**Who and why**
- Machine builders, test labs and small automation shops run 50 mm bore air cylinders that only stop at their ends. They want the same bolt-on place filled by an axis that stops anywhere.
- We sell from a catalogue, so it must fit without special brackets.

**Product**
- A tubular linear servo motor with built-in position feedback, run by the customer's own drive.

**Performance**
- 80 N continuous, 643 N peak; rated speed 8.23 m/s.
- Working stroke at least 115 mm.
- Holds 5.9 kg upright at continuous force.
- Position true within 1 mm.

**Fits and interfaces**
- Both end faces: four M8 threads on a 46.5 mm square (ISO 15552, 50 mm bore).
- Load: M16 coarse internal thread on the shaft.
- Drive: three phases, bus up to 600 V DC; 5 V encoder port with A, B, Z and 1 Vpp sine and cosine; thermal input.

**Size and mass**
- Body within 250 mm long and 80 mm square; 100 mm high over the connector.
- Shaft and everything on it within 520 mm.
- Under 6 kg without cables.

**Use**
- Continuous force in still air at 25 °C; usable up to 40 °C.
- IP66.
- The shaft end survives a hand leaning on it, 300 N sideways.
- Cables can leave to the front or to either side, chosen on site.
- Wearing parts change without opening the sealed motor.

**Business**
- 300 a year.
- Factory cost under 900 euros, for a list price near 2,400.

**Design reasoning**

**What the numbers ask**

- Upright, 80 N carries 80 / 9.81 = 8.15 kg. With 5.9 kg of load, the shaft may weigh 2.25 kg.
- The hand's 300 N is worst with the shaft pushed out to its stop.
- The M8 pattern limits the body's diameter. The 520 mm limits the shaft, and with it the run-up to speed.

**Decisions**

1. **Disc magnets in a thin tube.** The shaft holds 14 magnets, 27.8 mm across and 17.5 long, between 15 mild steel pole pieces 7.5 long. Like poles face each other, so the flux leaves sideways every 25 mm. Radially magnetised rings on a steel core would also work, but they are special parts. Axially magnetised discs suit the cost aim. Magnets 1.12 kg, pole pieces 0.53, tube 0.29 and plugs 0.27 make 2.21 kg.

2. **Ring coils without iron teeth.** Eighteen coils at 8.33 mm pitch sit three to a pole. A 2 mm tooth between coils would take a quarter of the copper's width, and the magnets would jerk from tooth to tooth. The smooth S235 housing tube closes the flux instead. Each coil has 156 turns of 0.5 mm wire, 1.76 ohm. Two stars in parallel give 5.3 ohm between phases. I estimate 40 N/A, to be tested: 80 N then takes 2.0 A and 643 N about 16 A. At 8.23 m/s the winding makes 40 × 8.23 / √3 = 190 V rms between phases, 269 V at the crest, well below 600 V.

3. **Getting the heat out.** Cold copper loss is 3 × 2.0² × 2.65 = 32 W, and about 42 W hot. Epoxy fills the space round the coils. A one-piece heatsink must slide on, which leaves air in the heat path. Two extruded halves clamp the body instead. I expect magnets near 90 °C in 25 °C air, so they are N48SH, good to 150 °C. A temperature sensor on the winding lets the drive trip at 105 °C. A shaft that hot burns a hand, so the machine must keep motor and shaft behind a mesh guard; the 80 N has to be tested inside it.

4. **Plain bushes.** Ball bushings need a hardened shaft, but hardenable steel is magnetic and would short the magnets. The shaft is therefore 316 tube, 30 mm outside with a 1 mm wall, in two filled-PTFE bushes whose middles are 199 mm apart. At the stop the cap's tip is 219 mm from the near bush's middle:
   - bending is 300 × 0.219 = 66 N m, and 66,000 / 639 mm³ = 103 MPa, about half of yield;
   - the near bush carries 300 × (1 + 219/199) = 630 N, about 1.1 MPa.

5. **A wet bore, a dry winding.** A sliding seal on the shaft would wear. A laminate liner runs through the motor instead, so water may pass along the bore while the winding stays shut outside it. The liner also separates the 600 V winding from a shaft that people touch. O-rings seal the front end piece, the liner's rear end, the connector and both shaft plugs.

6. **Little drag from the motor's ends.** Moving magnets drive currents in closed metal rings. The front end piece is therefore laminate and the sensor housing stainless 303. I still expect about 6 N of drag per m/s from the metal that remains, to be tested.

7. **Stroke against speed.** The shaft is 430 mm long, 470 over its caps. In normal work it keeps 50 mm outside the rear block, so that the sensor sees whole poles, and 22 mm outside the front. That leaves 430 − 227 − 72 = 131 mm. Speeding up over half of it with 2.38 kg moving gives √(2 × 643 / 2.38 × 0.0655) = 5.9 m/s at best. Reaching 8.23 m/s would take 251 mm of stroke even at that mass, hence a 550 mm shaft and 590 over the caps; a longer shaft is also heavier, by 5.3 g per mm, so it would need more still: 8.23² × (2.38 + 0.0053 × 274) / 643 = 0.404 m of stroke, 274 mm more than now, and about 745 over the caps, still with no load on the shaft. At its stop that shaft's tip would be 219 + 274 = 493 mm from the near bush's middle, and the hand's 300 N would give 103 × 493 / 219 = 232 MPa, beyond yield. The length limit wins.

8. **The shaft is its own scale.** A separate scale would need a read head and seal beside the shaft. Three Hall elements, 8.33 mm apart, read the shaft's field through the liner. The nearest lies 28 mm behind the last coil, to keep the winding's field small there.

9. **Blocks and tie rods.** Two 70 mm square 6061 blocks carry the M8 threads. Four 5 mm rods pull them onto the body at 1.5 kN each, 6 kN against a 643 N peak. The heatsink is 0.6 mm shorter than its space, so the rods press on the body alone. Between each M8 thread and the 57 mm seat only 0.38 mm remains, so I limit those screws to 8 N m.

10. **One swivelling connector.** A bought twin M15 receptacle turns through 300° and is blocked only to the rear. No cable moves with the shaft. Inside, the power leads run in a duct on top of the printed carrier, and the signal leads go round the liner's rear end.

**Making 300 a year**

- Heatsink: one die for both halves, about 100 m of profile a year; sawn, drilled, tapped and anodised.
- Blocks: milled from bar; casting tools would not pay back.
- Housing tube, end piece, sensor housing, bushes, retainers, plugs and caps: turned, then milled or drilled where needed.
- Board carrier: printed in PA12, with no mould.
- Shaft tube: drawn, faced, bored at its ends and ground.
- Coils: wound both ways from the middle of the wire, so both ends lie outside.
- Coil dividers and foam pads: die-cut.
- Bought: magnets, receptacle and plugs, O-rings, screws, temperature sensor, resin.

**Assembly and service**

1. Bond the liner into the front end piece. Stack dividers and coils; solder the link board; lay on the temperature sensor.
2. Slide on the film wrap and housing tube.
3. Fit earth lug and board carrier in the sensor housing, thread the power leads, push the housing on and put in its two screws.
4. Stand the motor on its front end and pour the resin through the connector window, to 10 mm behind the last coil.
5. Crimp the leads, fit the receptacle and close its lid.
6. Fit bushes and retainers, then heatsink, blocks, rods and nuts.
7. Bond one plug into the shaft tube, press in the magnet stack between its foam pads, and bond the second plug.
8. Slide in the shaft, screw on the caps and calibrate the sensor.

To change a bush, take off a cap, draw out the shaft and undo two screws. The 48 mm retainer passes the block's 51 mm opening.

**Check against the brief**

- 80 N and 643 N: to be tested; they rest on the estimated 40 N/A.
- 8.23 m/s: missed. The voltage allows it, but this stroke gives 5.9 m/s at best, where drag takes about 35 N. Question to the buyer: is 5.9 m/s enough, or may the shaft reach about 745 mm over its caps, lift only 8.15 − 2.21 − 1.45 = 4.5 kg, bear only 300 × 219 / 493 = 133 N sideways at the same 103 MPa and bring the motor to about 6.5 kg?
- Stroke: met, 131 mm where at least 115 is asked.
- 5.9 kg upright: 8.15 − 2.21 = 5.94 kg on paper, with both caps off and no margin, so any part of the brake that rides with the load counts in the 5.9 kg; to be tested with the force.
- Position within 1 mm: to be tested.
- M8 pattern and M16 thread: met, four M8 on a 46.5 mm square in each end face and M16 × 2 in the shaft, with the M8 screws held to 8 N m.
- Drive interfaces: provided for; signals to be tested.
- Body: met, 227 mm long (limit 250) and 70 square (80); 89 high over the connector (100). Turned sideways, the connector's plugs reach out beyond the blocks.
- Shaft with caps: met, 470 mm of the 520.
- Mass: met, about 5.1 kg, under the 6.
- Continuous force at 25 °C and use at 40 °C: to be tested; force may have to drop in warm air.
- IP66: to be tested.
- 300 N sideways: the shaft tube holds, at 103 MPa; the thin liner under the loaded bush is to be tested.
- Cable directions: met, 300°, so 150° to each side of the front; the sides need 90°.
- Wearing parts: met; bush life, and running play when hot, to be tested.
- Cost: not costed; parts quotes and assembly hours at 300 a year must be added up against the 900 euros before release. For upright use the customer also pays for a brake. The single heatsink die, disc magnets and printed carrier serve the cost aim.

Trade-offs I accept: the caps stop the shaft metal on metal, so the machine must bring buffers. There is no brake for upright use, and the shaft is free to turn. A power cut would drop the load, so the catalogue must allow upright use only with a spring-applied brake on the load's guide, brought by the machine, for (2.21 + 5.9) × 9.81 = 80 N plus a reserve to be worked out. The potted motor cannot be rewound.

**To do next**

The model below has neither brake nor guard, as the machine brings both, and it still has the shaft of 470 mm over its caps, not the longer one; its release waits for all four steps.

1. Cut the power under full load with a brake on the test guide, and put the force it needs in the catalogue.
2. Run the heat test behind the guard.
3. Settle speed and shaft length with the buyer.
4. Add up parts quotes and assembly hours against the 900 euros.

design.py (build123d, millimetres) builds the pieces and their assembly, and ends with product, the parts list, where each made piece names the folder of its shop programs. Its other words: bodies: what moves as one, the first standing still; joins: how the copies of a body hold; joints: a tree, each at 0 in the pose drawn; holds_by: the pair that keeps a setting, or hand, or load; stops: copies that meet at the end of a range; cables: drawn only; order: each copy with the way it comes from, and how far; show: about six seconds of the product at work; stands: false if it is held, hung or bolted down; mounted: what a wall, door or bench holds; in_place: wound, tied or threaded where it sits; yearly: how many are made in a year; spec: the ratings, loads, sizes and flows of such a product; drives: what moves each axis; tools: tool points with their payload. Part 1 of 2:

FILE: design.py
"""Tubular linear servo motor: short forcer with heatsink kit, on a 430 mm magnet shaft.

Pieces that lie on the shaft's axis are built along their own z, with their own y up.
"""
import math

from build123d import *


SLIP = 0.06  # play of slip fits and bonded seats, on the diameter
EDGE, BREAK = 0.5, 0.3  # lead-in chamfer; the same on thin walls
PITCH = {2.5: 0.45, 3: 0.5, 4: 0.7, 5: 0.8, 6: 1, 8: 1.25, 16: 2}  # ISO metric coarse
CORE = {2.5: 2.05, 4: 3.3, 5: 4.2, 6: 5, 8: 6.8, 16: 14}  # tap drills
POINT = 140  # drill point angle

# End blocks
LENGTH = 227
BLOCK, BLOCK_R = 70, 12
AXIS_Z = BLOCK / 2
FRONT_T, REAR_T = 25, 35
BEVEL_L, BEVEL_ANGLE = 5, 15
LIP_T, LIP_D, LIP_CHAMFER = 3, 51, 2
MOUNT_SQUARE, MOUNT_M, MOUNT_SINK = 46.5, 8, 0.2  # end faces to ISO 15552, 50 mm bore
MOUNT_TAP, MOUNT_DRILL = 16, 19  # the forcer backs the web between thread and seat; screws take 8 N m
SIDE_PITCH, SIDE_M, SIDE_TAP = 15, 6, 12  # halfway along each block, 197 apart; they open into the bore, so screws enter 6.5 at most
NOTCH_W, NOTCH_L, NOTCH_R, NOTCH_FLOOR = 34, 31, 4.5, 22  # room for the connector's pedestal

# Tie rods and sleeve nuts
ROD_Y, ROD_Z, ROD_D, ROD_HOLE = 58, 33, 5, 5.5
NUT_D, NUT_SEAT, NUT_KEY = 8.5, 8.6, 4
NUT_L, NUT_KEY_DEPTH, NUT_TAP, NUT_DRILL = 16, 4, 10, 11.5
NUT_HEAD, NUT_BODY, NUT_HOLE = 3, 7, 7.2  # the slim body leaves 1.3 of wall to the mounting thread and to the forcer seat
ROD_GRIP, ROD_THREAD = 8, 12
ROD_L = LENGTH - 2 * (NUT_L - ROD_GRIP)

# Forcer
FORCER_D, FORCER_L, BORE_D, YOKE_ID = 57, 221, 31.8, 53
SHELL_D = FORCER_D - SLIP
END_T, END_RIM = 9, 3  # wall of each end piece; the front one's rim
SPIGOT_D, SPIGOT_L = YOKE_ID - SLIP, 6
SEAL_ID, SEAL_CORD = 51, 1
SEAL_ROOT, SEAL_W, SEAL_AT = 51.4, 1.4, 3  # groove, from the front spigot's end
LOCK_L, LOCK_AT, LOCK_ANGLES, LOCK_SUNK = 5, 3.6, (225, 315), 0.2  # two screws through the tube into the rear spigot: from the seam, and under the surface
SENSOR_L, SENSOR_BORE = 50.5, 49
YOKE_L = FORCER_L - END_RIM - SENSOR_L
LINER_D, LINER_SEAT = 34, 4  # the liner ends this far inside each face
LINER_L = FORCER_L - 2 * LINER_SEAT - 0.4
LINER_SEAL_ROOT, LINER_SEAL_AT = 35.6, 6.7  # groove in the sensor housing, from its rear face
PEDESTAL, PEDESTAL_TOP, PEDESTAL_AT = 27, 32, 18  # square, height over the axis, middle from the rear face
PEDESTAL_FILLET, PEDESTAL_CORNER, PEDESTAL_LEDGE, WINDOW_D = 6.5, 3, 28, 17
SMALL_M, SMALL_HOLE, SMALL_SINK, SMALL_TAP, SMALL_DRILL = 2.5, 2.9, 5.6, 6.3, 7.1  # M2.5 clearance, countersink and blind holes
INNER_R, EARTH_ANGLE = 20.5, 45  # earth screw and carrier screw in the rear wall
WALL_TAP, WALL_DRILL = 5.2, 6  # blind M2.5 holes in the end walls

# Bushes and their retainers
BUSH_ID, BUSH_L = 30.1, 20
FLANGE_D, FLANGE_T, FLANGE_SEAT = 34.6, 1.5, 34.8
RETAINER_D, RETAINER_ID, RETAINER_T, RETAINER_SCREWS = 48, 32.5, 2, 41
RECESS_D, RECESS = 48.2, 1  # locates the retainer in the end piece
RETAINER_X = FORCER_L / 2 - RECESS + RETAINER_T  # its outer face
SLIT_AT, SLIT_W = -15, 1

# Winding: two stars of nine coils in parallel; 156 turns and 1.76 ohm a coil, 5.3 ohm between phases, 40 N/A
POLE_PITCH, COILS = 25, 18
COIL_PITCH = POLE_PITCH / 3
DIVIDER_T = 0.25
WIRE_D, WIRE_ROOM = 0.5, 0.57  # the copper; what a turn takes each way with its grade 2 enamel (0.566 at most, IEC 60317)
LAYERS, LAYER_TURNS = 12, 6  # in each half of the width, and half a turn to climb to each next layer
COIL_W, COIL_ID = COIL_PITCH - DIVIDER_T, 34.1
COIL_D = COIL_ID + 2 * LAYERS * WIRE_ROOM
PACK_L = COILS * COIL_PITCH + DIVIDER_T
PACK_X = FORCER_L / 2 - END_T  # front of the pack
POTTING_L = 160  # the resin's level, inside the sensor housing: 10 of solid insulation between the last coil and the sensor's room
WRAP_T, WRAP_D, WRAP_L, WRAP_GAP = 0.25, 52.9, 154.5, 1  # the gap at its seam is in degrees
LINK_L, LINK_W, LINK_T, LINK_Z = 154, 11, 1, COIL_D / 2 + 0.05  # link board
LINK_PAD_Y, LINK_LEAD_X, LINK_LEAD_PITCH = 1.3, -152.2, 3.1  # pads lie along its middle, where the tube leaves most room
COIL_PAD, LEAD_PAD, JOINT_H = 1.3, 1.8, 0.6  # soldered ends are cut down to this height: 0.4 of resin or more stays under the wrap
PROBE_D, PROBE_L, PROBE_ANGLE, PROBE_COIL = 1.8, 7, 110, 16  # temperature sensor, DO-34 in its sleeve
PROBE_R = (COIL_D + PROBE_D) / 2
PROBE_X = PACK_X - PROBE_COIL * COIL_PITCH + (COIL_W - PROBE_L) / 2
PHASE_D, EARTH_D, PROBE_LEAD_D, SIGNAL_D = 2, 1.4, 0.9, 0.6  # leads, over their insulation
PHASE_OUT, PROBE_OUT, PROBE_SPREAD = 20.9, (-5, 21.6), 1.3  # where they leave the resin; the sensor's two lie so many degrees off its middle

# Position board and its carrier: the board lies on the liner's -y side, away from the power leads on top
BOARD_L, BOARD_W, BOARD_T, BOARD_Z = 35, 20, 0.8, 18.4
HALL_X, HALL_PITCH = -85, POLE_PITCH / 3  # the middle element; 60 electrical degrees apart, the nearest 28 behind the last coil
HEADER_L, HEADER_W, HEADER_H, HEADER_AT, HEADER_WAYS = 7, 14, 3.2, -12.8, 12  # Molex Pico-Clasp
CARRIER_ID, CARRIER_WALL, CARRIER_D = 34.4, 2, 48.4
RAIL_IN, RAIL_OUT, RAIL_PLAY, RAIL_BACK = 9, 12.5, 0.2, 5.5
CARRIER_L, BOARD_X = RAIL_BACK + BOARD_L, END_T - FORCER_L / 2 + RAIL_BACK + BOARD_L / 2
DUCT_W, DUCT_WALL, DUCT_BACK, RAMP_R, RAMP_AT = 13, 1.5, 8, 7.3, 16  # the power leads' duct ends in a ramp under the window
KEEL_W, KEEL_WAY, FOOT_T = 9, 4.8, 3.5  # the key reaches the carrier screw along the keel
LUG_D, LUG_T, LUG_REACH, LUG_BARREL, WASHER_T = 5.5, 0.6, 7, 2.6, 0.4

# Heatsink: two equal halves, split along a diagonal
SINK_L = LENGTH - FRONT_T - REAR_T - 0.6  # short of the blocks, so that the tie rods press on the forcer alone
SINK_X = (REAR_T - FRONT_T) / 2
SINK_WALL, FIN_T, STEM_T, FIN_R = 2.1, 1.5, 2, 0.5
SIDE_FINS, TOP_FINS = (-10, -5, 0, 5, 10, 21), [12 - 5.5 * k for k in range(7)]
BRANCH = 27  # the two short fins on the corner's stem
EAR_FACE, EAR_BACK, EAR_SEAT = 0.5, 6, 3.5  # from the split: the ear that the screws pass
NOSE_FROM, NOSE_FACE, NOSE_LIP, NOSE_LIP_AT = 17, 2.5, 0.1, 42  # the nose that they screw into
CLAMP_AT, CLAMP_PITCH, CLAMP_M, CLAMP_HOLE, CLAMP_BORE = 38, 116, 4, 4.5, 7.5

# Shaft
SHAFT_D, SHAFT_L = 30, 430
SHAFT_ID, PLUG_SEAT = 28, 28.2  # the drawn bore; bored to size at each end
PLUG_L, PLUG_STEP_D, PLUG_STEP, PLUG_HEAD, PLUG_FLATS = 35, 28, 7, 13, 24
PLUG_CONE = 2  # from the step to the full diameter: it lifts the shaft from the liner into the far bush
PLUG_SEAL_ID, PLUG_CORD, PLUG_ROOT, PLUG_SEAL_W, PLUG_SEAL_AT = 25, 1.5, 25.8, 2, 16
GLUE_GROOVES, GLUE_W, GLUE_ROOT = (20, 23), 1.4, 27.5
STUD_M, PLUG_TAP, PLUG_DRILL = 16, 21, 24  # ISO M16 for the load
HANDLE_M, HANDLE_TAP, HANDLE_DRILL = 5, 31, 32.5  # for the handle that holds the plug while it is pressed onto the magnets
TUBE_L, PLUG_SEAT_L = SHAFT_L - 2 * PLUG_HEAD, PLUG_L - PLUG_HEAD + EDGE
MAGNETS, MAGNET_D, MAGNET_L, POLE_HOLE = 14, 27.8, 17.5, 3
POLE_L = POLE_PITCH - MAGNET_L
STACK_L = MAGNETS * POLE_PITCH + POLE_L
PAD_D, PAD_HOLE, PAD_T = 27, 8, 1.8  # squeezed to 1.25; the two pads take up 0.9 of error in the stack
CAP_D, CAP_L, CAP_TIP_D, CAP_CONE = 35, 40, 25, 14
CAP_SOCKET, CAP_TAP, CAP_DRILL = 20, 14.5, 17.5  # the thread from the floor of the socket
STUD_L, STUD_IN, STUD_KEY, STUD_KEY_DEPTH = 25, 14, 8, 10  # ISO 4026 set screw, and its length in the shaft
REAR_ZONE, FRONT_ZONE = 50, 22  # shaft that the drive always leaves outside the blocks
OVERHANG = (SHAFT_L - LENGTH) / 2
STROKE_IN, STROKE_OUT = FRONT_ZONE - OVERHANG, OVERHANG - REAR_ZONE  # the working stroke, 131 mm
TRAVEL = SHAFT_L / 2 - CAP_SOCKET - RETAINER_X  # each way, until a cap meets its bush retainer

# Twin M15 receptacle and its plugs
SWIVEL_X, SWIVEL, OVER_CONNECTOR = PEDESTAL_AT - FORCER_L / 2, 300, 82.75
BASE, BASE_T, BASE_R, BASE_SCREWS = 26, 2.5, 3, 20
BASE_PILOT, BASE_SEAL_ID, BASE_CORD, BASE_GROOVE_W, BASE_GROOVE_H = 2, 19, 1.5, 2.1, 1.15
HUB_D, HUB_BORE, HUB_TOP, STOP_H, SWIVEL_PLAY = 18, 12, 5.5, 2, 0.1
WAY_W, WAY_H, WAY_Z, WAY_FROM, WAY_KNEE = 7, 8, 15, 3, 9  # the leads' two ways from the hub to the inserts
HEAD_TOP = OVER_CONNECTOR - FORCER_D / 2 - PEDESTAL_TOP
NECK_D, CROWN_D, CROWN_FROM, CROWN_BACK = 22, 27, 10, 2
SOCKET_Z, SOCKET_PITCH, BARREL_D, BARREL_START, BARREL_END = 13, 19, 18, -8, 31.5
WAIST_W, TAPER_START, TAPER_END = 23, -1, 10  # a flange screw that lies 100 degrees from the sockets is clear of the head
CHIN_START, CHIN_TOP = 28, 19
RIB_R, RIB_ANGLES = 0.4, (-8, 12, 32)
LID_W, LID_T, LID_GAP, LID_M, LID_HOLE, LID_TAP, LID_SCREW_AT = 13, 2.5, 0.2, 3, 3.4, 9.5, 8.5
DIMPLE_D, DIMPLE_DEPTH, DIMPLE_AT = 3, 0.4, 27
VEE_W, VEE_FROM, VEE_RAMP, VEE_FLOOR = 15, 14, 5, 15.5
COLLAR_D, COLLAR_ID, COLLAR_L, INSERT_AT, KEY_W = 15, 12.8, 12, 4, 1.5  # M15 push-on socket
BEAD_AT, BEAD_H = 8, 0.35  # the plug's sleeve snaps over it
PINS = {"feedback": (0.8, [(4.6, 9), (1.7, 3)]), "power": (1, [(4.3, 8), (0, 1)])}  # diameter; radius and count of each ring
SLEEVE_D, SLEEVE_L, RING_L, RING_FLUTES, FLUTE_R = 18.7, 19, 11, 18, 0.6
GLAND_D, GLAND_L, GLAND_HEX, GLAND_HEX_L, GLAND_GROOVES = 17.5, 13, 15, 4, (2, 4)
GLAND_GRIP, CABLE_IN = 6, 16  # the nut's hold on the plug; the cable's depth in both
FEEDBACK_D, POWER_D = 8.5, 10
GLAND_AT = SLEEVE_L + RING_L
PLUG_END = GLAND_AT + GLAND_L

UP = (Align.CENTER, Align.CENTER, Align.MIN)
DOWN = (Align.CENTER, Align.CENTER, Align.MAX)


def polar(r, angle):
    return r * math.cos(math.radians(angle)), r * math.sin(math.radians(angle))


def point_length(d):
    return d / 2 / math.tan(math.radians(POINT / 2))


def half_section(profile):
    """The face to revolve about z, from (diameter, z) corners."""
    with BuildSketch(Plane.XZ) as section:
        with BuildLine():
            Polyline([(d / 2, z) for d, z in profile], close=True)
        make_face()
    return section.sketch


def tapped_hole(m, tap, drill, sink=0, flat=False):
    """A blind tapped hole below z = 0, with the drill's point or a flat floor, and a chamfered mouth."""
    mouth = [(m + 2 * sink, 0), (m, -sink)] if sink else [(m, 0)]
    section = half_section([(0, 0), *mouth, (m, -tap), (CORE[m], -tap), (CORE[m], -drill), (0, -drill - (0 if flat else point_length(CORE[m])))])
    return Solid.revolve(section.face(), 360, Axis.Z)


def ring_groove(root, outer, z, width):
    """The section of a square groove round z."""
    return half_section([(root, z - width / 2), (outer + 1, z - width / 2), (outer + 1, z + width / 2), (root, z + width / 2)])


# ---------------------------------------------------------------- heatsink kit

def end_block(thickness, notched):
    """Outer face at z = 0."""
    with BuildPart() as block:
        with BuildSketch():
            RectangleRounded(BLOCK, BLOCK, BLOCK_R)
        extrude(amount=-thickness)
        face = block.faces().sort_by(Axis.Z)[-1]
        chamfer(face.edges(), BEVEL_L * math.tan(math.radians(BEVEL_ANGLE)), BEVEL_L, reference=face)
        revolve(half_section([(0, 0), (LIP_D + 2 * LIP_CHAMFER, 0), (LIP_D, -LIP_CHAMFER), (LIP_D, -LIP_T), (FORCER_D, -LIP_T),
                              (FORCER_D, EDGE - thickness), (FORCER_D + 2 * EDGE, -thickness), (0, -thickness)]), Axis.Z, mode=Mode.SUBTRACT)
        with GridLocations(ROD_Y, ROD_Z, 2, 2):
            CounterBoreHole(ROD_HOLE / 2, NUT_HOLE / 2, NUT_L + EDGE)
            Cylinder(NUT_SEAT / 2, NUT_HEAD, align=DOWN, mode=Mode.SUBTRACT)
        with GridLocations(MOUNT_SQUARE, MOUNT_SQUARE, 2, 2):
            add(tapped_hole(MOUNT_M, MOUNT_TAP, MOUNT_DRILL, MOUNT_SINK), mode=Mode.SUBTRACT)
        for side in (1, -1):
            with Locations(*[Plane((side * BLOCK / 2, y, -thickness / 2), z_dir=(side, 0, 0)) for y in (SIDE_PITCH / 2, -SIDE_PITCH / 2)]):
                CounterSinkHole(SIDE_M / 2, SIDE_M / 2 + BREAK, SIDE_TAP, 90)
        if notched:
            with BuildSketch(Plane.XZ.offset(-NOTCH_FLOOR)):
                with Locations((0, -thickness)):
                    RectangleRounded(NOTCH_W, 2 * NOTCH_L, NOTCH_R)
            extrude(amount=-BLOCK / 2, mode=Mode.SUBTRACT)
    return block.part


def make_front_block():
    return end_block(FRONT_T, notched=False)


def make_rear_block():
    return end_block(REAR_T, notched=True)


def heatsink_section():
    """The extruded profile: the split lies along x, and the fins stand at 45 degrees to it."""
    with BuildSketch() as outline:
        RectangleRounded(BLOCK, BLOCK, BLOCK_R, rotation=45)
    with BuildSketch() as section:
        Circle(SHELL_D / 2 + SINK_WALL)
        with Locations(Rot(0, 0, -45)):
            with Locations(*[(0, y) for y in SIDE_FINS], (-BRANCH, BRANCH)):
                Rectangle(BLOCK, FIN_T, align=(Align.MAX, Align.CENTER))
            with Locations(*[(x, 0) for x in TOP_FINS], (-BRANCH, BRANCH)):
                Rectangle(FIN_T, BLOCK, align=(Align.CENTER, Align.MIN))
            with Locations((NOSE_FROM, 0)):
                Rectangle(BLOCK, BLOCK, align=(Align.MIN, Align.MIN))
        Rectangle(STEM_T, BLOCK, align=(Align.CENTER, Align.MIN))
        Rectangle(BLOCK, EAR_BACK, align=(Align.MAX, Align.MIN))
        add(outline.sketch, mode=Mode.INTERSECT)
        Polygon((-BLOCK, EAR_FACE), (0, EAR_FACE), (0, NOSE_FACE), (NOSE_LIP_AT, NOSE_FACE), (NOSE_LIP_AT, NOSE_LIP), (BLOCK, NOSE_LIP),
                (BLOCK, BLOCK), (-BLOCK, BLOCK), align=None, mode=Mode.INTERSECT)
        Circle(SHELL_D / 2, mode=Mode.SUBTRACT)
        fillet([v for v in corners(section.sketch_local) if v.Y > NOSE_FACE + 1], FIN_R)  # tips and roots of the fins
    return section.sketch


def corners(sketch):
    """The vertices at which two edges meet at an angle."""
    ends = [(edge @ t, edge % t) for edge in sketch.edges() for t in (0, 1)]
    ways = lambda v: [way for place, way in ends if (place - Vector(v)).length < 1e-4]
    return [v for v in sketch.vertices() if Vector.cross(*ways(v)).length > 0.05]


def make_heatsink_half():
    with BuildPart() as half:
        extrude(heatsink_section(), SINK_L / 2, both=True)
        for z in (CLAMP_PITCH / 2, -CLAMP_PITCH / 2):
            with Locations(Plane((-CLAMP_AT, EAR_BACK, z), z_dir=(0, 1, 0))):
                CounterBoreHole(CLAMP_HOLE / 2, CLAMP_BORE / 2, EAR_BACK - EAR_SEAT, EAR_BACK)
            with Locations(Plane((CLAMP_AT, 0, z), z_dir=(0, 1, 0))):
                Cylinder(CLAMP_M / 2, BLOCK_R + CLAMP_M, align=UP, mode=Mode.SUBTRACT)
    return half.part


def make_tie_rod():
    with BuildPart() as rod:
        Cylinder(ROD_D / 2, ROD_L)
        chamfer(rod.edges().filter_by(GeomType.CIRCLE), EDGE)
    return rod.part


def make_sleeve_nut():
    """Outer face at z = 0."""
    with BuildPart() as nut:
        revolve(half_section([(0, 0), (NUT_D - 2 * EDGE, 0), (NUT_D, -EDGE), (NUT_D, -NUT_HEAD), (NUT_BODY, -NUT_HEAD), (NUT_BODY, BREAK - NUT_L),
                              (NUT_BODY - 2 * BREAK, -NUT_L), (0, -NUT_L)]), Axis.Z)
        Hole(NUT_KEY / 2)
        with Locations(Plane((0, 0, -NUT_L), z_dir=(0, 0, -1))):
            add(tapped_hole(ROD_D, NUT_TAP, NUT_DRILL), mode=Mode.SUBTRACT)
        with BuildSketch():
            RegularPolygon(NUT_KEY / 2 + 0.02, 6, major_radius=False)
        extrude(amount=-NUT_KEY_DEPTH, mode=Mode.SUBTRACT)
    return nut.part


# ---------------------------------------------------------------- forcer

def end_bore():
    """Seats of the retainer, the bush and the liner in an end piece, from the outer face inward."""
    return [(RECESS_D + 2 * BREAK, 0), (RECESS_D, -BREAK), (RECESS_D, -RECESS), (FLANGE_SEAT, -RECESS), (FLANGE_SEAT, -RECESS - FLANGE_T), (BORE_D, -RECESS - FLANGE_T),
            (BORE_D, -LINER_SEAT), (LINER_D + SLIP, -LINER_SEAT), (LINER_D + SLIP, EDGE - END_T), (LINER_D + SLIP + 2 * EDGE, -END_T)]


def retainer_holes():
    return [(side * RETAINER_SCREWS / 2, 0, -RECESS) for side in (1, -1)]


def lock_places(z):
    """On the forcer's surface at z, pointing outward: the screws that join tube and sensor housing."""
    return [Plane((*polar(SHELL_D / 2, angle), z), z_dir=(*polar(1, angle), 0)) for angle in LOCK_ANGLES]


def end_outside(rim):
    """Spigot and rim of an end piece, from the spigot's end to the outer face."""
    end = -rim - SPIGOT_L
    return [(SPIGOT_D - 2 * EDGE, end), (SPIGOT_D, end + EDGE), (SPIGOT_D, -rim), (SHELL_D, -rim), (SHELL_D, -EDGE), (SHELL_D - 2 * EDGE, 0)]


def make_front_end_piece():
    """Of laminate: the magnets drive no eddy currents in it, and it insulates the first coil."""
    with BuildPart() as end:
        revolve(half_section(end_bore() + end_outside(END_RIM)), Axis.Z)
        revolve(ring_groove(SEAL_ROOT, SPIGOT_D, SEAL_AT - END_T, SEAL_W), Axis.Z, mode=Mode.SUBTRACT)
        with Locations(*retainer_holes()):
            add(tapped_hole(SMALL_M, WALL_TAP, WALL_DRILL), mode=Mode.SUBTRACT)
    return end.part


def pedestal_foot():
    """Middle of the fillet between the pedestal's side and the round shell."""
    x = PEDESTAL / 2 + PEDESTAL_FILLET
    return x, math.sqrt((SHELL_D / 2 + PEDESTAL_FILLET) ** 2 - x ** 2)


def inner_holes():
    """Mouths of the holes for the earth screw and the carrier screw, inside the rear wall."""
    return [(*polar(INNER_R, 180 - EARTH_ANGLE), -END_T), (0, -INNER_R, -END_T)]


def make_sensor_housing():
    """Of stainless steel, which conducts too poorly to brake the magnets."""
    depth = SENSOR_L + SPIGOT_L
    with BuildPart() as housing:
        revolve(half_section(end_bore() + [(SENSOR_BORE, -END_T), (SENSOR_BORE, EDGE - depth), (SENSOR_BORE + 2 * EDGE, -depth)] + end_outside(SENSOR_L)), Axis.Z)
        with Locations(*lock_places(-SENSOR_L - LOCK_AT)):
            Hole(SMALL_M / 2, SHELL_D - SENSOR_BORE)
        with Locations((0, 0, -LINER_SEAL_AT)):
            Cylinder(LINER_SEAL_ROOT / 2, SEAL_W, mode=Mode.SUBTRACT)
        x, y = pedestal_foot()
        with BuildSketch(Plane.XY.offset(-PEDESTAL_AT)):
            Rectangle(PEDESTAL, PEDESTAL_TOP, align=(Align.CENTER, Align.MIN))
            Polygon((0, 0), (x, y), (-x, y), align=None)
            with Locations((x, y), (-x, y)):
                Circle(PEDESTAL_FILLET, mode=Mode.SUBTRACT)
            Circle(SHELL_D / 2 - 1, mode=Mode.SUBTRACT)
        extrude(amount=PEDESTAL / 2, both=True)
        top = Plane((0, PEDESTAL_TOP, -PEDESTAL_AT), x_dir=(1, 0, 0), z_dir=(0, 1, 0))
        with BuildSketch(top):
            with GridLocations(PEDESTAL, PEDESTAL, 2, 2):
                RegularPolygon(PEDESTAL_CORNER, 4)
        extrude(amount=PEDESTAL_LEDGE - PEDESTAL_TOP, mode=Mode.SUBTRACT)
        with Locations(top):
            CounterSinkHole(WINDOW_D / 2, WINDOW_D / 2 + EDGE, PEDESTAL_TOP - INNER_R, 90)
            with GridLocations(BASE_SCREWS, BASE_SCREWS, 2, 2):
                add(tapped_hole(SMALL_M, SMALL_TAP, SMALL_DRILL), mode=Mode.SUBTRACT)
        with Locations(*retainer_holes(), *[Plane(place, z_dir=(0, 0, -1)) for place in inner_holes()]):
            add(tapped_hole(SMALL_M, WALL_TAP, WALL_DRILL), mode=Mode.SUBTRACT)
    return housing.part


def tube(outer, inner, length, lead_in=0):
    """A plain tube from z = 0 up, with a lead-in at both ends of its bore."""
    with BuildPart() as piece:
        with BuildSketch():
            Circle(outer / 2)
            Circle(inner / 2, mode=Mode.SUBTRACT)
        extrude(amount=length)
        if lead_in:
            chamfer(piece.edges().filter_by(GeomType.CIRCLE).sort_by(SortBy.RADIUS)[:2], lead_in)
    return piece.part


def make_housing_tube():
    """Steel: it is the motor's back iron."""
    with BuildPart() as yoke:
        add(tube(SHELL_D, YOKE_ID, YOKE_L, EDGE))
        with Locations(*lock_places(LOCK_AT)):
            CounterSinkHole(SMALL_HOLE / 2, SMALL_SINK / 2 + LOCK_SUNK, SHELL_D - YOKE_ID, 90)
    return yoke.part


def make_liner():
    with BuildPart() as liner:
        add(tube(LINER_D, BORE_D, LINER_L))
        chamfer(liner.edges().filter_by(GeomType.CIRCLE), BREAK)  # lead-ins for the bushes and the seal
    return liner.part


def make_coil():
    """Wound both ways from the middle of its wire (alpha winding), so both ends lie on the outside."""
    return tube(COIL_D, COIL_ID, COIL_W)  # the envelope of its turns


def make_coil_divider():
    return tube(COIL_D, COIL_ID, DIVIDER_T)


def make_insulation_wrap():
    """Polyester film; its seam lies underneath."""
    with BuildPart() as wrap:
        with BuildSketch(Plane.XZ.rotated((0, 0, WRAP_GAP / 2 - 90))):
            with Locations((WRAP_D / 2, 0)):
                Rectangle(WRAP_T, WRAP_L, align=(Align.MAX, Align.MIN))
        revolve(axis=Axis.Z, revolution_arc=360 - WRAP_GAP)
    return wrap.part


def phase_ways():
    """Each phase lead's way through the resin, from its pad to the surface, in the pack's coordinates."""
    return [[(k * LINK_LEAD_PITCH, LINK_Z, LINK_LEAD_X), (k * LINK_LEAD_PITCH, PHASE_OUT, -POTTING_L)] for k in (-1, 0, 1)]


def probe_ways():
    """The same for the temperature sensor's two leads, which run over the last coils and then dip under the spigot."""
    ways = []
    for side in (1, -1):
        x, y = polar(PROBE_R, PROBE_ANGLE + side * PROBE_SPREAD)
        ways.append([(x, y, PROBE_X - PACK_X), (x, y, -PACK_L), (PROBE_OUT[0] - side * SIGNAL_D, PROBE_OUT[1], -POTTING_L)])
    return ways


def make_potting():
    """Epoxy, poured to a level with the forcer standing on its front end; z = 0 is its front."""
    inside, spigot_end = WRAP_D - 2 * WRAP_T, SPIGOT_L - END_RIM - YOKE_L + END_T
    with BuildPart() as potting:
        revolve(half_section([(COIL_D, 0), (inside, 0), (inside, -WRAP_L), (YOKE_ID, -WRAP_L), (YOKE_ID, spigot_end), (SENSOR_BORE, spigot_end), (SENSOR_BORE, -POTTING_L),
                              (LINER_D, -POTTING_L), (LINER_D, -PACK_L), (COIL_D, -PACK_L)]), Axis.Z)
        Box(LINK_W, LINK_Z, PACK_L, align=(Align.CENTER, Align.MIN, Align.MAX), mode=Mode.SUBTRACT)  # resin fills round the coil ends too
        with Locations(Plane((0, LINK_Z, 0), x_dir=(0, 0, 1), z_dir=(0, 1, 0))):
            add(make_link_board(), mode=Mode.SUBTRACT)
        with BuildSketch(Plane.XY.offset(PROBE_X - PACK_X)):  # and round the sensor
            with PolarLocations(PROBE_R - EDGE, 1, PROBE_ANGLE):
                Rectangle(PROBE_D + 2 * EDGE + SLIP, PROBE_D + 2 * EDGE)
        extrude(amount=PROBE_L, mode=Mode.SUBTRACT)
        for d, ways in ((PHASE_D, phase_ways()), (PROBE_LEAD_D, probe_ways())):
            for start, end in [(Vector(a), Vector(b)) for way in ways for a, b in zip(way, way[1:])]:
                with Locations(Plane((start + end) / 2, z_dir=end - start)):
                    Cylinder((d + SLIP) / 2, (end - start).length + d / 2, mode=Mode.SUBTRACT)
        with Locations(*lock_places(spigot_end - SPIGOT_L + LOCK_AT)):
            Hole(SMALL_M / 2, LOCK_SUNK + LOCK_L)
    return potting.part


def make_temperature_sensor():
    with BuildPart() as bead:
        Cylinder(PROBE_D / 2, PROBE_L, align=UP)
        fillet(bead.edges().filter_by(GeomType.CIRCLE), 0.3)
    return bead.part


def coil_rear(k):
    """Rear face of coil k, from the front of the pack."""
    return -(k + 1) * COIL_PITCH


def link_pads():
    """For each coil, the pads of its start and its finish on the link board, over its middle."""
    return [[(coil_rear(k) + COIL_W / 2, side * LINK_PAD_Y) for side in (1, -1)] for k in range(COILS)]


def lead_pads():
    return [(LINK_LEAD_X, k * LINK_LEAD_PITCH) for k in (-1, 0, 1)]


def make_link_board():
    """With its soldered joints; origin at its front end."""
    with BuildPart() as board:
        Box(LINK_L, LINK_W, LINK_T, align=(Align.MAX, Align.CENTER, Align.MIN))
        for pad, places in ((COIL_PAD, sum(link_pads(), [])), (LEAD_PAD, lead_pads())):
            with Locations(*[(x, y, LINK_T) for x, y in places]):
                Cone(pad / 2, pad / 4, JOINT_H, align=UP)
    return board.part


def make_position_board():
    with BuildPart() as board:
        Box(BOARD_L, BOARD_W, BOARD_T, align=UP)
    return board.part


def make_board_header():
    """Pico-Clasp socket with its keyed plug in; the wires leave toward -x."""
    with BuildPart() as header:
        Box(HEADER_L, HEADER_W, HEADER_H, align=UP)
        with Locations((-HEADER_L / 2, 0, 0)):
            with GridLocations(0, HEADER_W, 1, 2):
                Box(HEADER_L / 2, 1, HEADER_H, align=UP, mode=Mode.SUBTRACT)
    return header.part


def make_board_carrier():
    """A saddle on the liner, with two rails for the position board on its -x side and the power leads' duct on top; z = 0 stands on the rear wall."""
    floor = CARRIER_ID / 2 + CARRIER_WALL
    with BuildPart() as carrier:
        with BuildSketch():
            Circle(floor)
            Rectangle(KEEL_W, CARRIER_D, align=(Align.CENTER, Align.MAX))
            Rectangle(CARRIER_D, 2 * RAIL_OUT, align=(Align.MAX, Align.CENTER))
            Circle(CARRIER_D / 2, mode=Mode.INTERSECT)
            Circle(CARRIER_ID / 2, mode=Mode.SUBTRACT)
            Rectangle(CARRIER_D, 2 * RAIL_IN, align=(Align.MAX, Align.CENTER), mode=Mode.SUBTRACT)
        extrude(amount=CARRIER_L)
        with BuildSketch(Plane.XY.offset(DUCT_BACK)):
            Rectangle(DUCT_W + 2 * DUCT_WALL, CARRIER_D, align=(Align.CENTER, Align.MIN))
            Circle(CARRIER_D / 2, mode=Mode.INTERSECT)
            Circle(CARRIER_ID / 2, mode=Mode.SUBTRACT)
        extrude(amount=CARRIER_L - DUCT_BACK)
        with BuildSketch(Plane.YZ), Locations((floor + RAMP_R, RAMP_AT)):
            Circle(RAMP_R)
            Rectangle(2 * RAMP_R, CARRIER_L, align=(Align.CENTER, Align.MIN))
        extrude(amount=DUCT_W / 2, both=True, mode=Mode.SUBTRACT)
        with Locations((-BOARD_Z - BOARD_T / 2, 0, RAIL_BACK)):  # the board stops on the end of its slot
            Box(BOARD_T + 2 * RAIL_PLAY, BOARD_W + 2 * RAIL_PLAY, BOARD_L, align=UP, mode=Mode.SUBTRACT)
        Box(CARRIER_D, CARRIER_D, RAIL_BACK, align=(Align.CENTER, Align.MIN, Align.MIN), mode=Mode.SUBTRACT)  # room for the earth screw and the signal leads
        with BuildSketch(Plane.XY.offset(FOOT_T)), Locations((0, -INNER_R)):
            Circle(KEEL_WAY / 2)
            Rectangle(KEEL_WAY, CARRIER_D, align=(Align.CENTER, Align.MAX))
        extrude(amount=CARRIER_L, mode=Mode.SUBTRACT)
        with Locations((0, -INNER_R, FOOT_T)):
            Hole(SMALL_HOLE / 2, FOOT_T)
    return carrier.part


def make_earth_lug():
    """Ring terminal; its barrel points along y."""
    with BuildPart() as lug:
        with BuildSketch():
            Circle(LUG_D / 2)
            Rectangle(LUG_BARREL, LUG_REACH, align=(Align.CENTER, Align.MIN))
            Circle(SMALL_HOLE / 2, mode=Mode.SUBTRACT)
        extrude(amount=LUG_T)
        with Locations((0, LUG_REACH, 0)):
            Box(LUG_BARREL, LUG_REACH / 2, LUG_BARREL, align=(Align.CENTER, Align.MAX, Align.MIN))
    return lug.part


def make_bush():
    """The flange's outer face at z = 0."""
    sleeve = BORE_D - SLIP
    with BuildPart() as bush:
        revolve(half_section([(BUSH_ID + 2 * EDGE, 0), (FLANGE_D, 0), (FLANGE_D, -FLANGE_T), (sleeve, -FLANGE_T), (sleeve, BREAK - BUSH_L),
                              (sleeve - 2 * BREAK, -BUSH_L), (BUSH_ID + 2 * BREAK, -BUSH_L), (BUSH_ID, BREAK - BUSH_L), (BUSH_ID, -EDGE)]), Axis.Z)
    return bush.part


def make_bush_retainer():
    """Outer face at z = 0."""
    with BuildPart() as ring:
        with BuildSketch():
            Circle(RETAINER_D / 2)
            Circle(RETAINER_ID / 2, mode=Mode.SUBTRACT)
        extrude(amount=-RETAINER_T)
        chamfer(ring.faces().sort_by(Axis.Z)[-1].outer_wire().edges(), BREAK)
        with GridLocations(RETAINER_SCREWS, 0, 2, 1):
            CounterSinkHole(SMALL_HOLE / 2, SMALL_SINK / 2, counter_sink_angle=90)
        with Locations((SLIT_AT, 0, 0)):
            Box(SLIT_W, RETAINER_D, RETAINER_T, align=(Align.CENTER, Align.MIN, Align.MAX), mode=Mode.SUBTRACT)
    return ring.part


# ---------------------------------------------------------------- shaft

def make_shaft_tube():
    seat = [(SHAFT_D, 0), (PLUG_SEAT + 2 * BREAK, 0), (PLUG_SEAT, BREAK), (PLUG_SEAT, PLUG_SEAT_L), (SHAFT_ID, PLUG_SEAT_L)]
    with BuildPart() as shaft:
        revolve(half_section(seat + [(d, TUBE_L - z) for d, z in reversed(seat)]), Axis.Z)
    return shaft.part


def make_shaft_plug():
    """Outer face at z = 0: M16 and spanner flats for the load."""
    spigot = PLUG_SEAT - SLIP
    with BuildPart() as plug:
        revolve(half_section([(0, 0), (PLUG_STEP_D - 2 * EDGE, 0), (PLUG_STEP_D, -EDGE), (PLUG_STEP_D, -PLUG_STEP),
                              (SHAFT_D, -PLUG_STEP - PLUG_CONE), (SHAFT_D, -PLUG_HEAD), (spigot, -PLUG_HEAD), (spigot, EDGE - PLUG_L),
                              (spigot - 2 * EDGE, -PLUG_L), (0, -PLUG_L)]), Axis.Z)
        revolve(ring_groove(PLUG_ROOT, spigot, -PLUG_SEAL_AT, PLUG_SEAL_W), Axis.Z, mode=Mode.SUBTRACT)
        for at in GLUE_GROOVES:
            revolve(ring_groove(GLUE_ROOT, spigot, -at, GLUE_W), Axis.Z, mode=Mode.SUBTRACT)
        add(tapped_hole(STUD_M, PLUG_TAP, PLUG_DRILL, EDGE), mode=Mode.SUBTRACT)
        add(tapped_hole(HANDLE_M, HANDLE_TAP, HANDLE_DRILL), mode=Mode.SUBTRACT)
        with GridLocations(0, PLUG_FLATS + SHAFT_D, 1, 2):
            Box(SHAFT_D, SHAFT_D, PLUG_STEP, align=DOWN, mode=Mode.SUBTRACT)
    return plug.part


def make_pole_piece():
    with BuildPart() as pole:
        Cylinder(MAGNET_D / 2, POLE_L, align=UP)
        chamfer(pole.edges().filter_by(GeomType.CIRCLE).sort_by(Axis.Z)[-1], EDGE)
        Hole(POLE_HOLE / 2)
    return pole.part


def make_magnet():
    with BuildPart() as magnet:
        Cylinder(MAGNET_D / 2, MAGNET_L, align=UP)
        chamfer(magnet.edges().filter_by(GeomType.CIRCLE), 0.2)
    return magnet.part


def make_stack_pad():
    return tube(PAD_D, PAD_HOLE, PAD_T)


def make_shaft_cap():
    """Rim at z = 0."""
    socket = SHAFT_D + SLIP
    with BuildPart() as cap:
        revolve(half_section([(socket + 2 * EDGE, 0), (CAP_D - 2 * BREAK, 0), (CAP_D, BREAK), (CAP_D, CAP_L - CAP_CONE), (CAP_TIP_D, CAP_L), (0, CAP_L),
                              (0, CAP_SOCKET), (socket, CAP_SOCKET), (socket, EDGE)]), Axis.Z)
        with Locations(Plane((0, 0, CAP_SOCKET), z_dir=(0, 0, -1))):
            add(tapped_hole(STUD_M, CAP_TAP, CAP_DRILL, EDGE, flat=True), mode=Mode.SUBTRACT)
    return cap.part


# ---------------------------------------------------------------- connector, bought

def stop_sector(middle, z):
    """The outline of a stop tooth inside the swivel."""
    half = (360 - SWIVEL) / 4
    with BuildSketch(Plane.XY.offset(z)) as tooth:
        Polygon((0, 0), polar(HUB_D, middle - half), polar(HUB_D, middle + half), align=None)
        Circle(HUB_D / 2 - 1, mode=Mode.INTERSECT)
        Circle(HUB_BORE / 2 + EDGE, mode=Mode.SUBTRACT)
    return tooth.sketch


def make_receptacle_base():
    """Flange on z = 0."""
    with BuildPart() as base:
        with BuildSketch():
            RectangleRounded(BASE, BASE, BASE_R)
            with GridLocations(BASE_SCREWS, BASE_SCREWS, 2, 2):
                Circle(SMALL_HOLE / 2, mode=Mode.SUBTRACT)
        extrude(amount=BASE_T)
        Cylinder((WINDOW_D - 0.1) / 2, BASE_PILOT, align=DOWN)
        Cylinder(HUB_D / 2, HUB_TOP, align=UP)
        with BuildSketch():
            Circle((BASE_SEAL_ID + BASE_CORD + BASE_GROOVE_W) / 2)
            Circle((BASE_SEAL_ID + BASE_CORD - BASE_GROOVE_W) / 2, mode=Mode.SUBTRACT)
        extrude(amount=BASE_GROOVE_H, mode=Mode.SUBTRACT)
        extrude(stop_sector(180, HUB_TOP), STOP_H)
        Hole(HUB_BORE / 2)
    return base.part


def contact_places(kind):
    return [polar(r, 90 + 360 * k / count) for r, count in PINS[kind][1] for k in range(count)]


def crown():
    """The round body over the swivel."""
    with BuildPart() as body:
        for z, d, back in ((BASE_T + SWIVEL_PLAY, NECK_D, 0), (HUB_TOP, NECK_D, 0), (CROWN_FROM, CROWN_D - 1, 1), (HEAD_TOP - 1, CROWN_D, CROWN_BACK), (HEAD_TOP, CROWN_D - 2, CROWN_BACK)):
            with BuildSketch(Plane.XY.offset(z)), Locations((-back, 0)):
                Circle(d / 2)
        loft(ruled=True)
    return body.part


def make_receptacle_lid():
    """It closes the head once the contacts are in their inserts."""
    with BuildPart() as lid:
        add(crown())
        with Locations((0, 0, HEAD_TOP)):
            Box(VEE_FROM - LID_GAP, LID_W, LID_T, align=(Align.MIN, Align.CENTER, Align.MAX))
            Box(2 * CROWN_D, LID_W, LID_T, align=DOWN, mode=Mode.INTERSECT)
        with Locations((LID_SCREW_AT, 0, HEAD_TOP)):
            CounterSinkHole(LID_HOLE / 2, 1.12 * LID_M, counter_sink_angle=90)
    return lid.part


def make_receptacle_head():
    """The swivel's axis is z; the sockets face +x."""
    underside, wide = SOCKET_Z - BARREL_D / 2, SOCKET_PITCH + 1
    with BuildPart() as head:
        with BuildSketch(Plane.YZ.offset(BARREL_END)):
            with Locations((0, SOCKET_Z)):
                SlotCenterToCenter(SOCKET_PITCH, BARREL_D)
                Rectangle(WAIST_W, HEAD_TOP - SOCKET_Z, align=(Align.CENTER, Align.MIN))
                ribs = [polar(BARREL_D / 2, angle) for angle in RIB_ANGLES]
                with Locations(*[(side * (SOCKET_PITCH / 2 + y), z) for y, z in ribs for side in (1, -1)]):
                    Circle(RIB_R)
        extrude(amount=BARREL_START - BARREL_END)
        with BuildSketch(Plane.XZ):  # the barrels' underside sweeps up, clear of the flange's screws
            with BuildLine():
                chin = TangentArc((CHIN_START, underside), (BARREL_START, CHIN_TOP), tangent=(-1, -0.02))
                Polyline(chin @ 1, (-CROWN_D, CHIN_TOP), (-CROWN_D, 0), (CHIN_START, 0), chin @ 0)
            make_face()
        extrude(amount=wide, both=True, mode=Mode.SUBTRACT)
        add(crown())
        with BuildSketch():  # the barrels narrow toward the swivel
            flank = [(-CROWN_D, WAIST_W / 2), (TAPER_START, WAIST_W / 2), (TAPER_END, wide), (BARREL_END, wide)]
            Polygon(*[(x, -y) for x, y in flank], *reversed(flank), align=None)
        extrude(amount=HEAD_TOP, mode=Mode.INTERSECT)
        for x, floor in ((VEE_FROM, HEAD_TOP - 0.1), (VEE_FROM + VEE_RAMP, VEE_FLOOR), (BARREL_END, VEE_FLOOR)):  # the valley between the barrels
            with BuildSketch(Plane.YZ.offset(x)):
                Polygon((-VEE_W / 2, HEAD_TOP + 0.1), (0, floor), (VEE_W / 2, HEAD_TOP + 0.1), align=None)
        loft(ruled=True, mode=Mode.SUBTRACT)
        Cylinder((HUB_D + SWIVEL_PLAY) / 2, HUB_TOP + STOP_H + SWIVEL_PLAY, align=UP, mode=Mode.SUBTRACT)
        extrude(stop_sector(0, HUB_TOP + SWIVEL_PLAY), STOP_H + 1)
        Cylinder(HUB_BORE / 2, HEAD_TOP, align=UP, mode=Mode.SUBTRACT)
        with BuildSketch(Plane.XY.offset(WAY_Z)):
            for side in (1, -1):
                knee = (WAY_KNEE, side * SOCKET_PITCH / 2)
                for a, b in (((0, side * WAY_FROM), knee), (knee, (BARREL_END - WAY_W / 2, knee[1]))):
                    SlotCenterPoint(((a[0] + b[0]) / 2, (a[1] + b[1]) / 2), b, WAY_W)
        extrude(amount=WAY_H / 2, both=True, mode=Mode.SUBTRACT)
        with Locations((VEE_FROM, 0, HEAD_TOP)):
            Box(2 * CROWN_D, LID_W + 2 * LID_GAP, LID_T, align=(Align.MAX, Align.CENTER, Align.MAX), mode=Mode.SUBTRACT)
        with Locations((LID_SCREW_AT, 0, HEAD_TOP)):
            Hole(LID_M / 2, LID_TAP)
        with Locations((DIMPLE_AT, 0, HEAD_TOP)), GridLocations(0, SOCKET_PITCH, 1, 2):
            Hole(DIMPLE_D / 2, DIMPLE_DEPTH)
        for side, kind in ((-1, "feedback"), (1, "power")):
            with Locations(Plane((BARREL_END, side * SOCKET_PITCH / 2, SOCKET_Z), x_dir=(0, 1, 0), z_dir=(1, 0, 0))):
                add(socket_collar(kind))
    return head.part


def contacts(kind, play=0):
    """The pins of a socket and its key, on the insert's face."""
    with BuildSketch(Plane.XY.offset(INSERT_AT)) as pins:
        with Locations(*contact_places(kind)):
            Circle((PINS[kind][0] + play) / 2)
        with Locations((0, -COLLAR_ID / 2)):
            Rectangle(KEY_W + play, KEY_W + play)
    return pins.sketch


def socket_collar(kind):
    with BuildPart() as collar:
        revolve(half_section([(0, 0), (COLLAR_D, 0), (COLLAR_D, BEAD_AT - 0.5), (COLLAR_D + 2 * BEAD_H, BEAD_AT - 0.4), (COLLAR_D + 2 * BEAD_H, BEAD_AT),
                              (COLLAR_D, BEAD_AT + 1), (COLLAR_D, COLLAR_L), (COLLAR_ID, COLLAR_L), (COLLAR_ID, INSERT_AT), (0, INSERT_AT)]), Axis.Z)
        extrude(contacts(kind), COLLAR_L / 2)
    return collar.part


def make_plug_sleeve():
    """The locking sleeve; z = 0 meets the receptacle's shoulder."""
    bore = COLLAR_D + SLIP
    with BuildPart() as sleeve:
        revolve(half_section([(bore + 1, 0), (SLEEVE_D - 2, 0), (SLEEVE_D, 1), (SLEEVE_D, SLEEVE_L - 0.4), (SLEEVE_D - 0.8, SLEEVE_L), (bore, SLEEVE_L),
                              (bore, BEAD_AT + 1.1), (bore + 2 * BEAD_H, BEAD_AT + 0.1), (bore + 2 * BEAD_H, BEAD_AT - 0.45), (bore, BEAD_AT - 0.55), (bore, 1)]), Axis.Z)
    return sleeve.part


def make_coding_ring():
    with BuildPart() as ring:
        with BuildSketch(Plane.XY.offset(SLEEVE_L)):
            Circle(SLEEVE_D / 2 - 0.1)
            Circle((COLLAR_D + SLIP) / 2, mode=Mode.SUBTRACT)
            with PolarLocations(SLEEVE_D / 2 + 0.2, RING_FLUTES):
                Circle(FLUTE_R, mode=Mode.SUBTRACT)
        extrude(amount=RING_L)
    return ring.part


def plug_body(kind, cable):
    nose, end = COLLAR_ID - 2 * SLIP, GLAND_AT + GLAND_GRIP
    with BuildPart() as body:
        revolve(half_section([(0, INSERT_AT), (nose, INSERT_AT), (nose, COLLAR_L), (COLLAR_D, COLLAR_L), (COLLAR_D, end), (cable + 1, end),
                              (cable + 1, PLUG_END - CABLE_IN), (0, PLUG_END - CABLE_IN)]), Axis.Z)
        extrude(contacts(kind, SLIP), COLLAR_L / 2 + EDGE, mode=Mode.SUBTRACT)
    return body.part


def cable_gland(cable):
    """The plug's clamping nut: it grips the sheath and takes the pull."""
    with BuildPart() as gland:
        with Locations((0, 0, GLAND_AT)):
            Cylinder(GLAND_D / 2, GLAND_L - GLAND_HEX_L, align=UP)
        chamfer(gland.edges().sort_by(Axis.Z)[-1], EDGE)
        for at in GLAND_GROOVES:
            revolve(ring_groove(GLAND_D - 1, GLAND_D, GLAND_AT + at, 0.8), Axis.Z, mode=Mode.SUBTRACT)
        with BuildSketch(Plane.XY.offset(PLUG_END)):
            RegularPolygon(GLAND_HEX / 2, 6, major_radius=False)
            Circle(GLAND_D / 2 - EDGE - 0.1, mode=Mode.INTERSECT)
        extrude(amount=-GLAND_HEX_L)
        with Locations((0, 0, PLUG_END)):
            CounterSinkHole(cable / 2, cable / 2 + 1, counter_sink_angle=90)
        Cylinder(COLLAR_D / 2, GLAND_AT + GLAND_GRIP, align=UP, mode=Mode.SUBTRACT)
    return gland.part


def make_feedback_plug():
    return plug_body("feedback", FEEDBACK_D)


def make_power_plug():
    return plug_body("power", POWER_D)


def make_feedback_cable_gland():
    return cable_gland(FEEDBACK_D)


def make_power_cable_gland():
    return cable_gland(POWER_D)


# ---------------------------------------------------------------- standard parts

def make_cap_screw(m, length, head_d, key):
    with BuildPart() as screw:
        Cylinder(head_d / 2, m, align=UP)
        chamfer(screw.edges().sort_by(Axis.Z)[-1], m / 10)
        Cylinder(m / 2, length, align=DOWN)
        chamfer(screw.edges().sort_by(Axis.Z)[0], m / 10)
        with BuildSketch(Plane.XY.offset(m)):
            RegularPolygon(key / 2, 6, major_radius=False)
        extrude(amount=-0.55 * m, mode=Mode.SUBTRACT)
    return screw.part


def make_countersunk_screw(m, length, key):
    head_d = 2.24 * m
    with BuildPart() as screw:
        revolve(half_section([(0, 0), (head_d, 0), (m, (m - head_d) / 2), (m, m / 10 - length), (0.8 * m, -length), (0, -length)]), Axis.Z)
        with BuildSketch():
            RegularPolygon(key / 2, 6, major_radius=False)
        extrude(amount=-0.44 * m, mode=Mode.SUBTRACT)
    return screw.part


def make_cap_stud():
    """A set screw; its socket's face at z = 0."""
    with BuildPart() as stud:
        Cylinder(STUD_M / 2, STUD_L, align=DOWN)
        chamfer(stud.edges().filter_by(GeomType.CIRCLE), EDGE)
        with BuildSketch():
            RegularPolygon(STUD_KEY / 2, 6, major_radius=False)
        extrude(amount=-STUD_KEY_DEPTH, mode=Mode.SUBTRACT)
    return stud.part


def make_toothed_washer():
    with BuildPart() as washer:
        with BuildSketch():
            Circle(LUG_D / 2)
            Circle(SMALL_HOLE / 2, mode=Mode.SUBTRACT)
            with PolarLocations(LUG_D / 2, 9):
                Rectangle(1.2, 0.5, mode=Mode.SUBTRACT)
        extrude(amount=WASHER_T)
    return washer.part


def make_o_ring(bore, cord):
    with BuildPart() as ring:
        Torus((bore + cord) / 2, cord / 2)
    return ring.part


# ---------------------------------------------------------------- assembly

def facing(way, x, y=0, z=0):
    """A place on the shaft's axis, or beside it, whose z points to the front (1) or the rear (-1)."""
    return Location(Plane((x, y, AXIS_Z + z), x_dir=(0, way, 0), z_dir=(way, 0, 0)))

ENDS = (1, -1)
RODS = [(y * ROD_Y / 2, z * ROD_Z / 2) for y in ENDS for z in ENDS]
HALVES = [facing(1, SINK_X) * Rot(0, 0, turn) for turn in (45, 225)]
REAR_WALL = END_T - FORCER_L / 2
YOKE_X = SENSOR_L - FORCER_L / 2
SWIVEL_AT = (SWIVEL_X, 0, AXIS_Z + PEDESTAL_TOP)
SOCKETS = [facing(1, SWIVEL_X + BARREL_END, side * SOCKET_PITCH / 2, PEDESTAL_TOP + SOCKET_Z) for side in (-1, 1)]
BOARD = Pos(BOARD_X, 0, AXIS_Z) * Rot(90, 0, 0) * Pos(0, 0, BOARD_Z)
EARTH = facing(1, REAR_WALL) * Rot(0, 0, EARTH_ANGLE) * Pos(INNER_R, 0, 0)

if __name__ == "__main__":
    half, rod, nut, coil, divider = make_heatsink_half(), make_tie_rod(), make_sleeve_nut(), make_coil(), make_coil_divider()
    bush, retainer, plug, pole, magnet = make_bush(), make_bush_retainer(), make_shaft_plug(), make_pole_piece(), make_magnet()
    pad, cap, stud, sleeve, ring = make_stack_pad(), make_shaft_cap(), make_cap_stud(), make_plug_sleeve(), make_coding_ring()
    clamp_screw, base_screw = make_cap_screw(CLAMP_M, 12, 7, 3), make_cap_screw(SMALL_M, 8, 4.5, 2)
    retainer_screw, lock_screw = make_countersunk_screw(SMALL_M, 6, 1.5), make_countersunk_screw(SMALL_M, LOCK_L, 1.5)
    plug_seal = make_o_ring(PLUG_SEAL_ID, PLUG_CORD)
    assembly = Compound(children=[
        facing(1, LENGTH / 2) * make_front_block(),  # Front block-1
        facing(-1, -LENGTH / 2) * make_rear_block(),  # Rear block-1
        *[place * half for place in HALVES],  # Heatsink half
        *[place * Pos(-CLAMP_AT, EAR_SEAT, way * CLAMP_PITCH / 2) * Rot(-90, 0, 0) * clamp_screw for place in HALVES for way in ENDS],  # Clamp screw
        *[facing(1, 0, y, z) * rod for y, z in RODS],  # Tie rod
        *[facing(way, way * LENGTH / 2, y, z) * Rot(0, 0, 30) * nut for way in ENDS for y, z in RODS],  # Sleeve nut
        facing(1, YOKE_X) * make_housing_tube(),  # Housing tube-1
        facing(1, FORCER_L / 2) * make_front_end_piece(),  # Front end piece-1
        facing(-1, -FORCER_L / 2) * make_sensor_housing(),  # Sensor housing-1
        *[facing(1, YOKE_X) * Location(place) * Pos(0, 0, -LOCK_SUNK) * lock_screw for place in lock_places(LOCK_AT)],  # Housing screw
        facing(1, PACK_X + SEAL_AT) * make_o_ring(SEAL_ID, SEAL_CORD),  # End seal-1
        facing(1, FORCER_L / 2 - LINER_SEAT - LINER_L) * make_liner(),  # Liner-1
        facing(1, LINER_SEAL_AT - FORCER_L / 2) * make_o_ring(LINER_D, SEAL_CORD),  # Liner seal-1
        *[facing(1, PACK_X + coil_rear(k)) * coil for k in range(COILS)],  # Coil
        *[facing(1, PACK_X - DIVIDER_T - k * COIL_PITCH) * divider for k in range(COILS + 1)],  # Coil divider
        facing(1, PACK_X - WRAP_L) * make_insulation_wrap(),  # Insulation wrap-1
        facing(1, PACK_X) * make_potting(),  # Potting-1
        Pos(PACK_X, 0, AXIS_Z + LINK_Z) * make_link_board(),  # Link board-1
        facing(1, PROBE_X, *polar(PROBE_R, PROBE_ANGLE)) * make_temperature_sensor(),  # Temperature sensor-1
        facing(1, REAR_WALL) * make_board_carrier(),  # Board carrier-1
        facing(1, REAR_WALL + FOOT_T, 0, -INNER_R) * base_screw,  # Carrier screw-1
        BOARD * make_position_board(),  # Position board-1
        BOARD * Pos(HEADER_AT, 0, BOARD_T) * make_board_header(),  # Board header-1
        EARTH * make_earth_lug(),  # Earth lug-1
        EARTH * Pos(0, 0, LUG_T) * make_toothed_washer(),  # Earth washer-1
        EARTH * Pos(0, 0, LUG_T + WASHER_T) * make_cap_screw(SMALL_M, 5, 4.5, 2),  # Earth screw-1
        *[facing(way, way * (FORCER_L / 2 - RECESS)) * bush for way in ENDS],  # Bush
        *[facing(way, way * RETAINER_X) * retainer for way in ENDS],  # Bush retainer
        *[facing(way, way * RETAINER_X, side * RETAINER_SCREWS / 2) * retainer_screw for way in ENDS for side in ENDS],  # Retainer screw
        Pos(SWIVEL_AT) * make_receptacle_base(),  # Receptacle base-1
        Pos(SWIVEL_AT) * Pos(0, 0, BASE_GROOVE_H / 2) * make_o_ring(BASE_SEAL_ID, BASE_CORD),  # Receptacle seal-1
        *[Pos(SWIVEL_AT) * Pos(x * BASE_SCREWS / 2, y * BASE_SCREWS / 2, BASE_T) * base_screw for x in ENDS for y in ENDS],  # Receptacle screw
        Pos(SWIVEL_AT) * make_receptacle_head(),  # Receptacle head-1
        Pos(SWIVEL_AT) * make_receptacle_lid(),  # Receptacle lid-1
        Pos(SWIVEL_AT) * Pos(LID_SCREW_AT, 0, HEAD_TOP) * make_countersunk_screw(LID_M, 8, 2),  # Head screw-1
        SOCKETS[0] * make_feedback_plug(),  # Feedback plug-1
        SOCKETS[0] * sleeve,  # Feedback sleeve-1
        SOCKETS[0] * ring,  # Feedback ring-1
        SOCKETS[0] * make_feedback_cable_gland(),  # Feedback cable gland-1
        SOCKETS[1] * make_power_plug(),  # Power plug-1
        SOCKETS[1] * sleeve,  # Power sleeve-1
        SOCKETS[1] * ring,  # Power ring-1
        SOCKETS[1] * make_power_cable_gland(),  # Power cable gland-1
        facing(1, -TUBE_L / 2) * make_shaft_tube(),  # Shaft tube-1
        *[facing(way, way * SHAFT_L / 2) * plug for way in ENDS],  # Shaft plug
        *[facing(way, way * (SHAFT_L / 2 - PLUG_SEAL_AT)) * plug_seal for way in ENDS],  # Plug seal
        *[facing(-way, way * (SHAFT_L / 2 - PLUG_L)) * pad for way in ENDS],  # Stack pad
        *[facing(-1, POLE_L - STACK_L / 2 + k * POLE_PITCH) * pole for k in range(MAGNETS + 1)],  # Pole piece
        *[facing((-1) ** k, (POLE_L + POLE_PITCH - STACK_L) / 2 + k * POLE_PITCH - (-1) ** k * MAGNET_L / 2) * magnet for k in range(MAGNETS)],  # Magnet
        *[facing(-way, way * (SHAFT_L / 2 - STUD_IN)) * stud for way in ENDS],  # Cap stud
        *[facing(way, way * (SHAFT_L / 2 - CAP_SOCKET)) * cap for way in ENDS],  # Shaft cap
    ])


# ---------------------------------------------------------------- product

FRONT, REAR, TOP = [1, 0, 0], [-1, 0, 0], [0, 0, 1]
SPLIT = [0, *polar(1, 135)]  # square to the heatsink's split
BLUE, NICKEL, STEEL = "#1f56b8 anodised aluminium", "nickel", "stainless steel"
RECEPTACLE = "rotatable twin M15 receptacle (Intercontec ytec 615/915), 9 power contacts 630 V 20 A and 12 signal contacts"
FEEDBACK_PLUG = "M15 signal plug (Intercontec 615) with cable gland, 12 contacts"
POWER_PLUG = "M15 power plug (Intercontec 915) with cable gland, 9 contacts 630 V 20 A"
PLUG_PARTS = ("plug", "sleeve", "ring", "cable gland")


def copies(name, count, first=1):
    return [f"{name}-{k}" for k in range(first, first + count)]


def made(folder, material, finish):
    return {"folder": folder, "material": material, "finish": finish}


def o_ring(bore, cord):
    return {"bought": f"ORING {bore}x{cord}", "material": "rubber FKM"}


def put(names, way, travel):
    return {"put": [names] if isinstance(names, str) else names, "from": way, "travel": travel}


def thread(m, start, end, male=False):
    return {"male": male, "d": m, "pitch": PITCH[m], "from": start, "to": end}


def lead(d, finish, *points, then=()):
    """A wire inside the forcer, through (x, y, height over the axis) with its direction there; then on in the receptacle's head."""
    return {"d": d, "finish": finish, "through": [[body, [x, y, AXIS_Z + z], way] for body, some in (("forcer", points), ("connector", then)) for (x, y, z), way in some]}


def in_resin(way):
    """The points of a lead's way through the potting."""
    points = [Vector(PACK_X + z, x, y) for x, y, z in way]
    return [(tuple(a + (b - a) * share), list((b - a).normalized())) for a, b in zip(points, points[1:]) for share in (0, 1 if b is points[-1] else 0.8)]


def to_insert(side, across, up):
    """A lead's place in one of the head's two ways, up to its crimp contact in that socket's insert."""
    run = Vector(WAY_KNEE, side * (SOCKET_PITCH / 2 - WAY_FROM)).normalized()
    y, z = side * SOCKET_PITCH / 2 + across, PEDESTAL_TOP + WAY_Z + up
    mouth = Vector(SWIVEL_X, side * WAY_FROM, z) + run * WAY_W + Vector(-run.Y, run.X) * across
    return [(tuple(mouth), list(run)), ((SWIVEL_X + VEE_FROM, y, z), FRONT), ((SWIVEL_X + BARREL_END - WAY_W / 4, y, z), FRONT)]


def in_hub(x, y):
    return (SWIVEL_X + x, y, PEDESTAL_TOP + HUB_TOP), TOP


def in_duct(y, lift, rise_y):
    """Along the carrier's duct, so far over its floor, and up the ramp."""
    floor, ramp = CARRIER_ID / 2 + CARRIER_WALL, REAR_WALL + RAMP_AT
    return [((REAR_WALL + CARRIER_L - RAMP_R, y, floor + lift), REAR), ((ramp, rise_y, floor + lift), REAR), ((ramp - RAMP_R + lift, rise_y, floor + RAMP_R), TOP)]
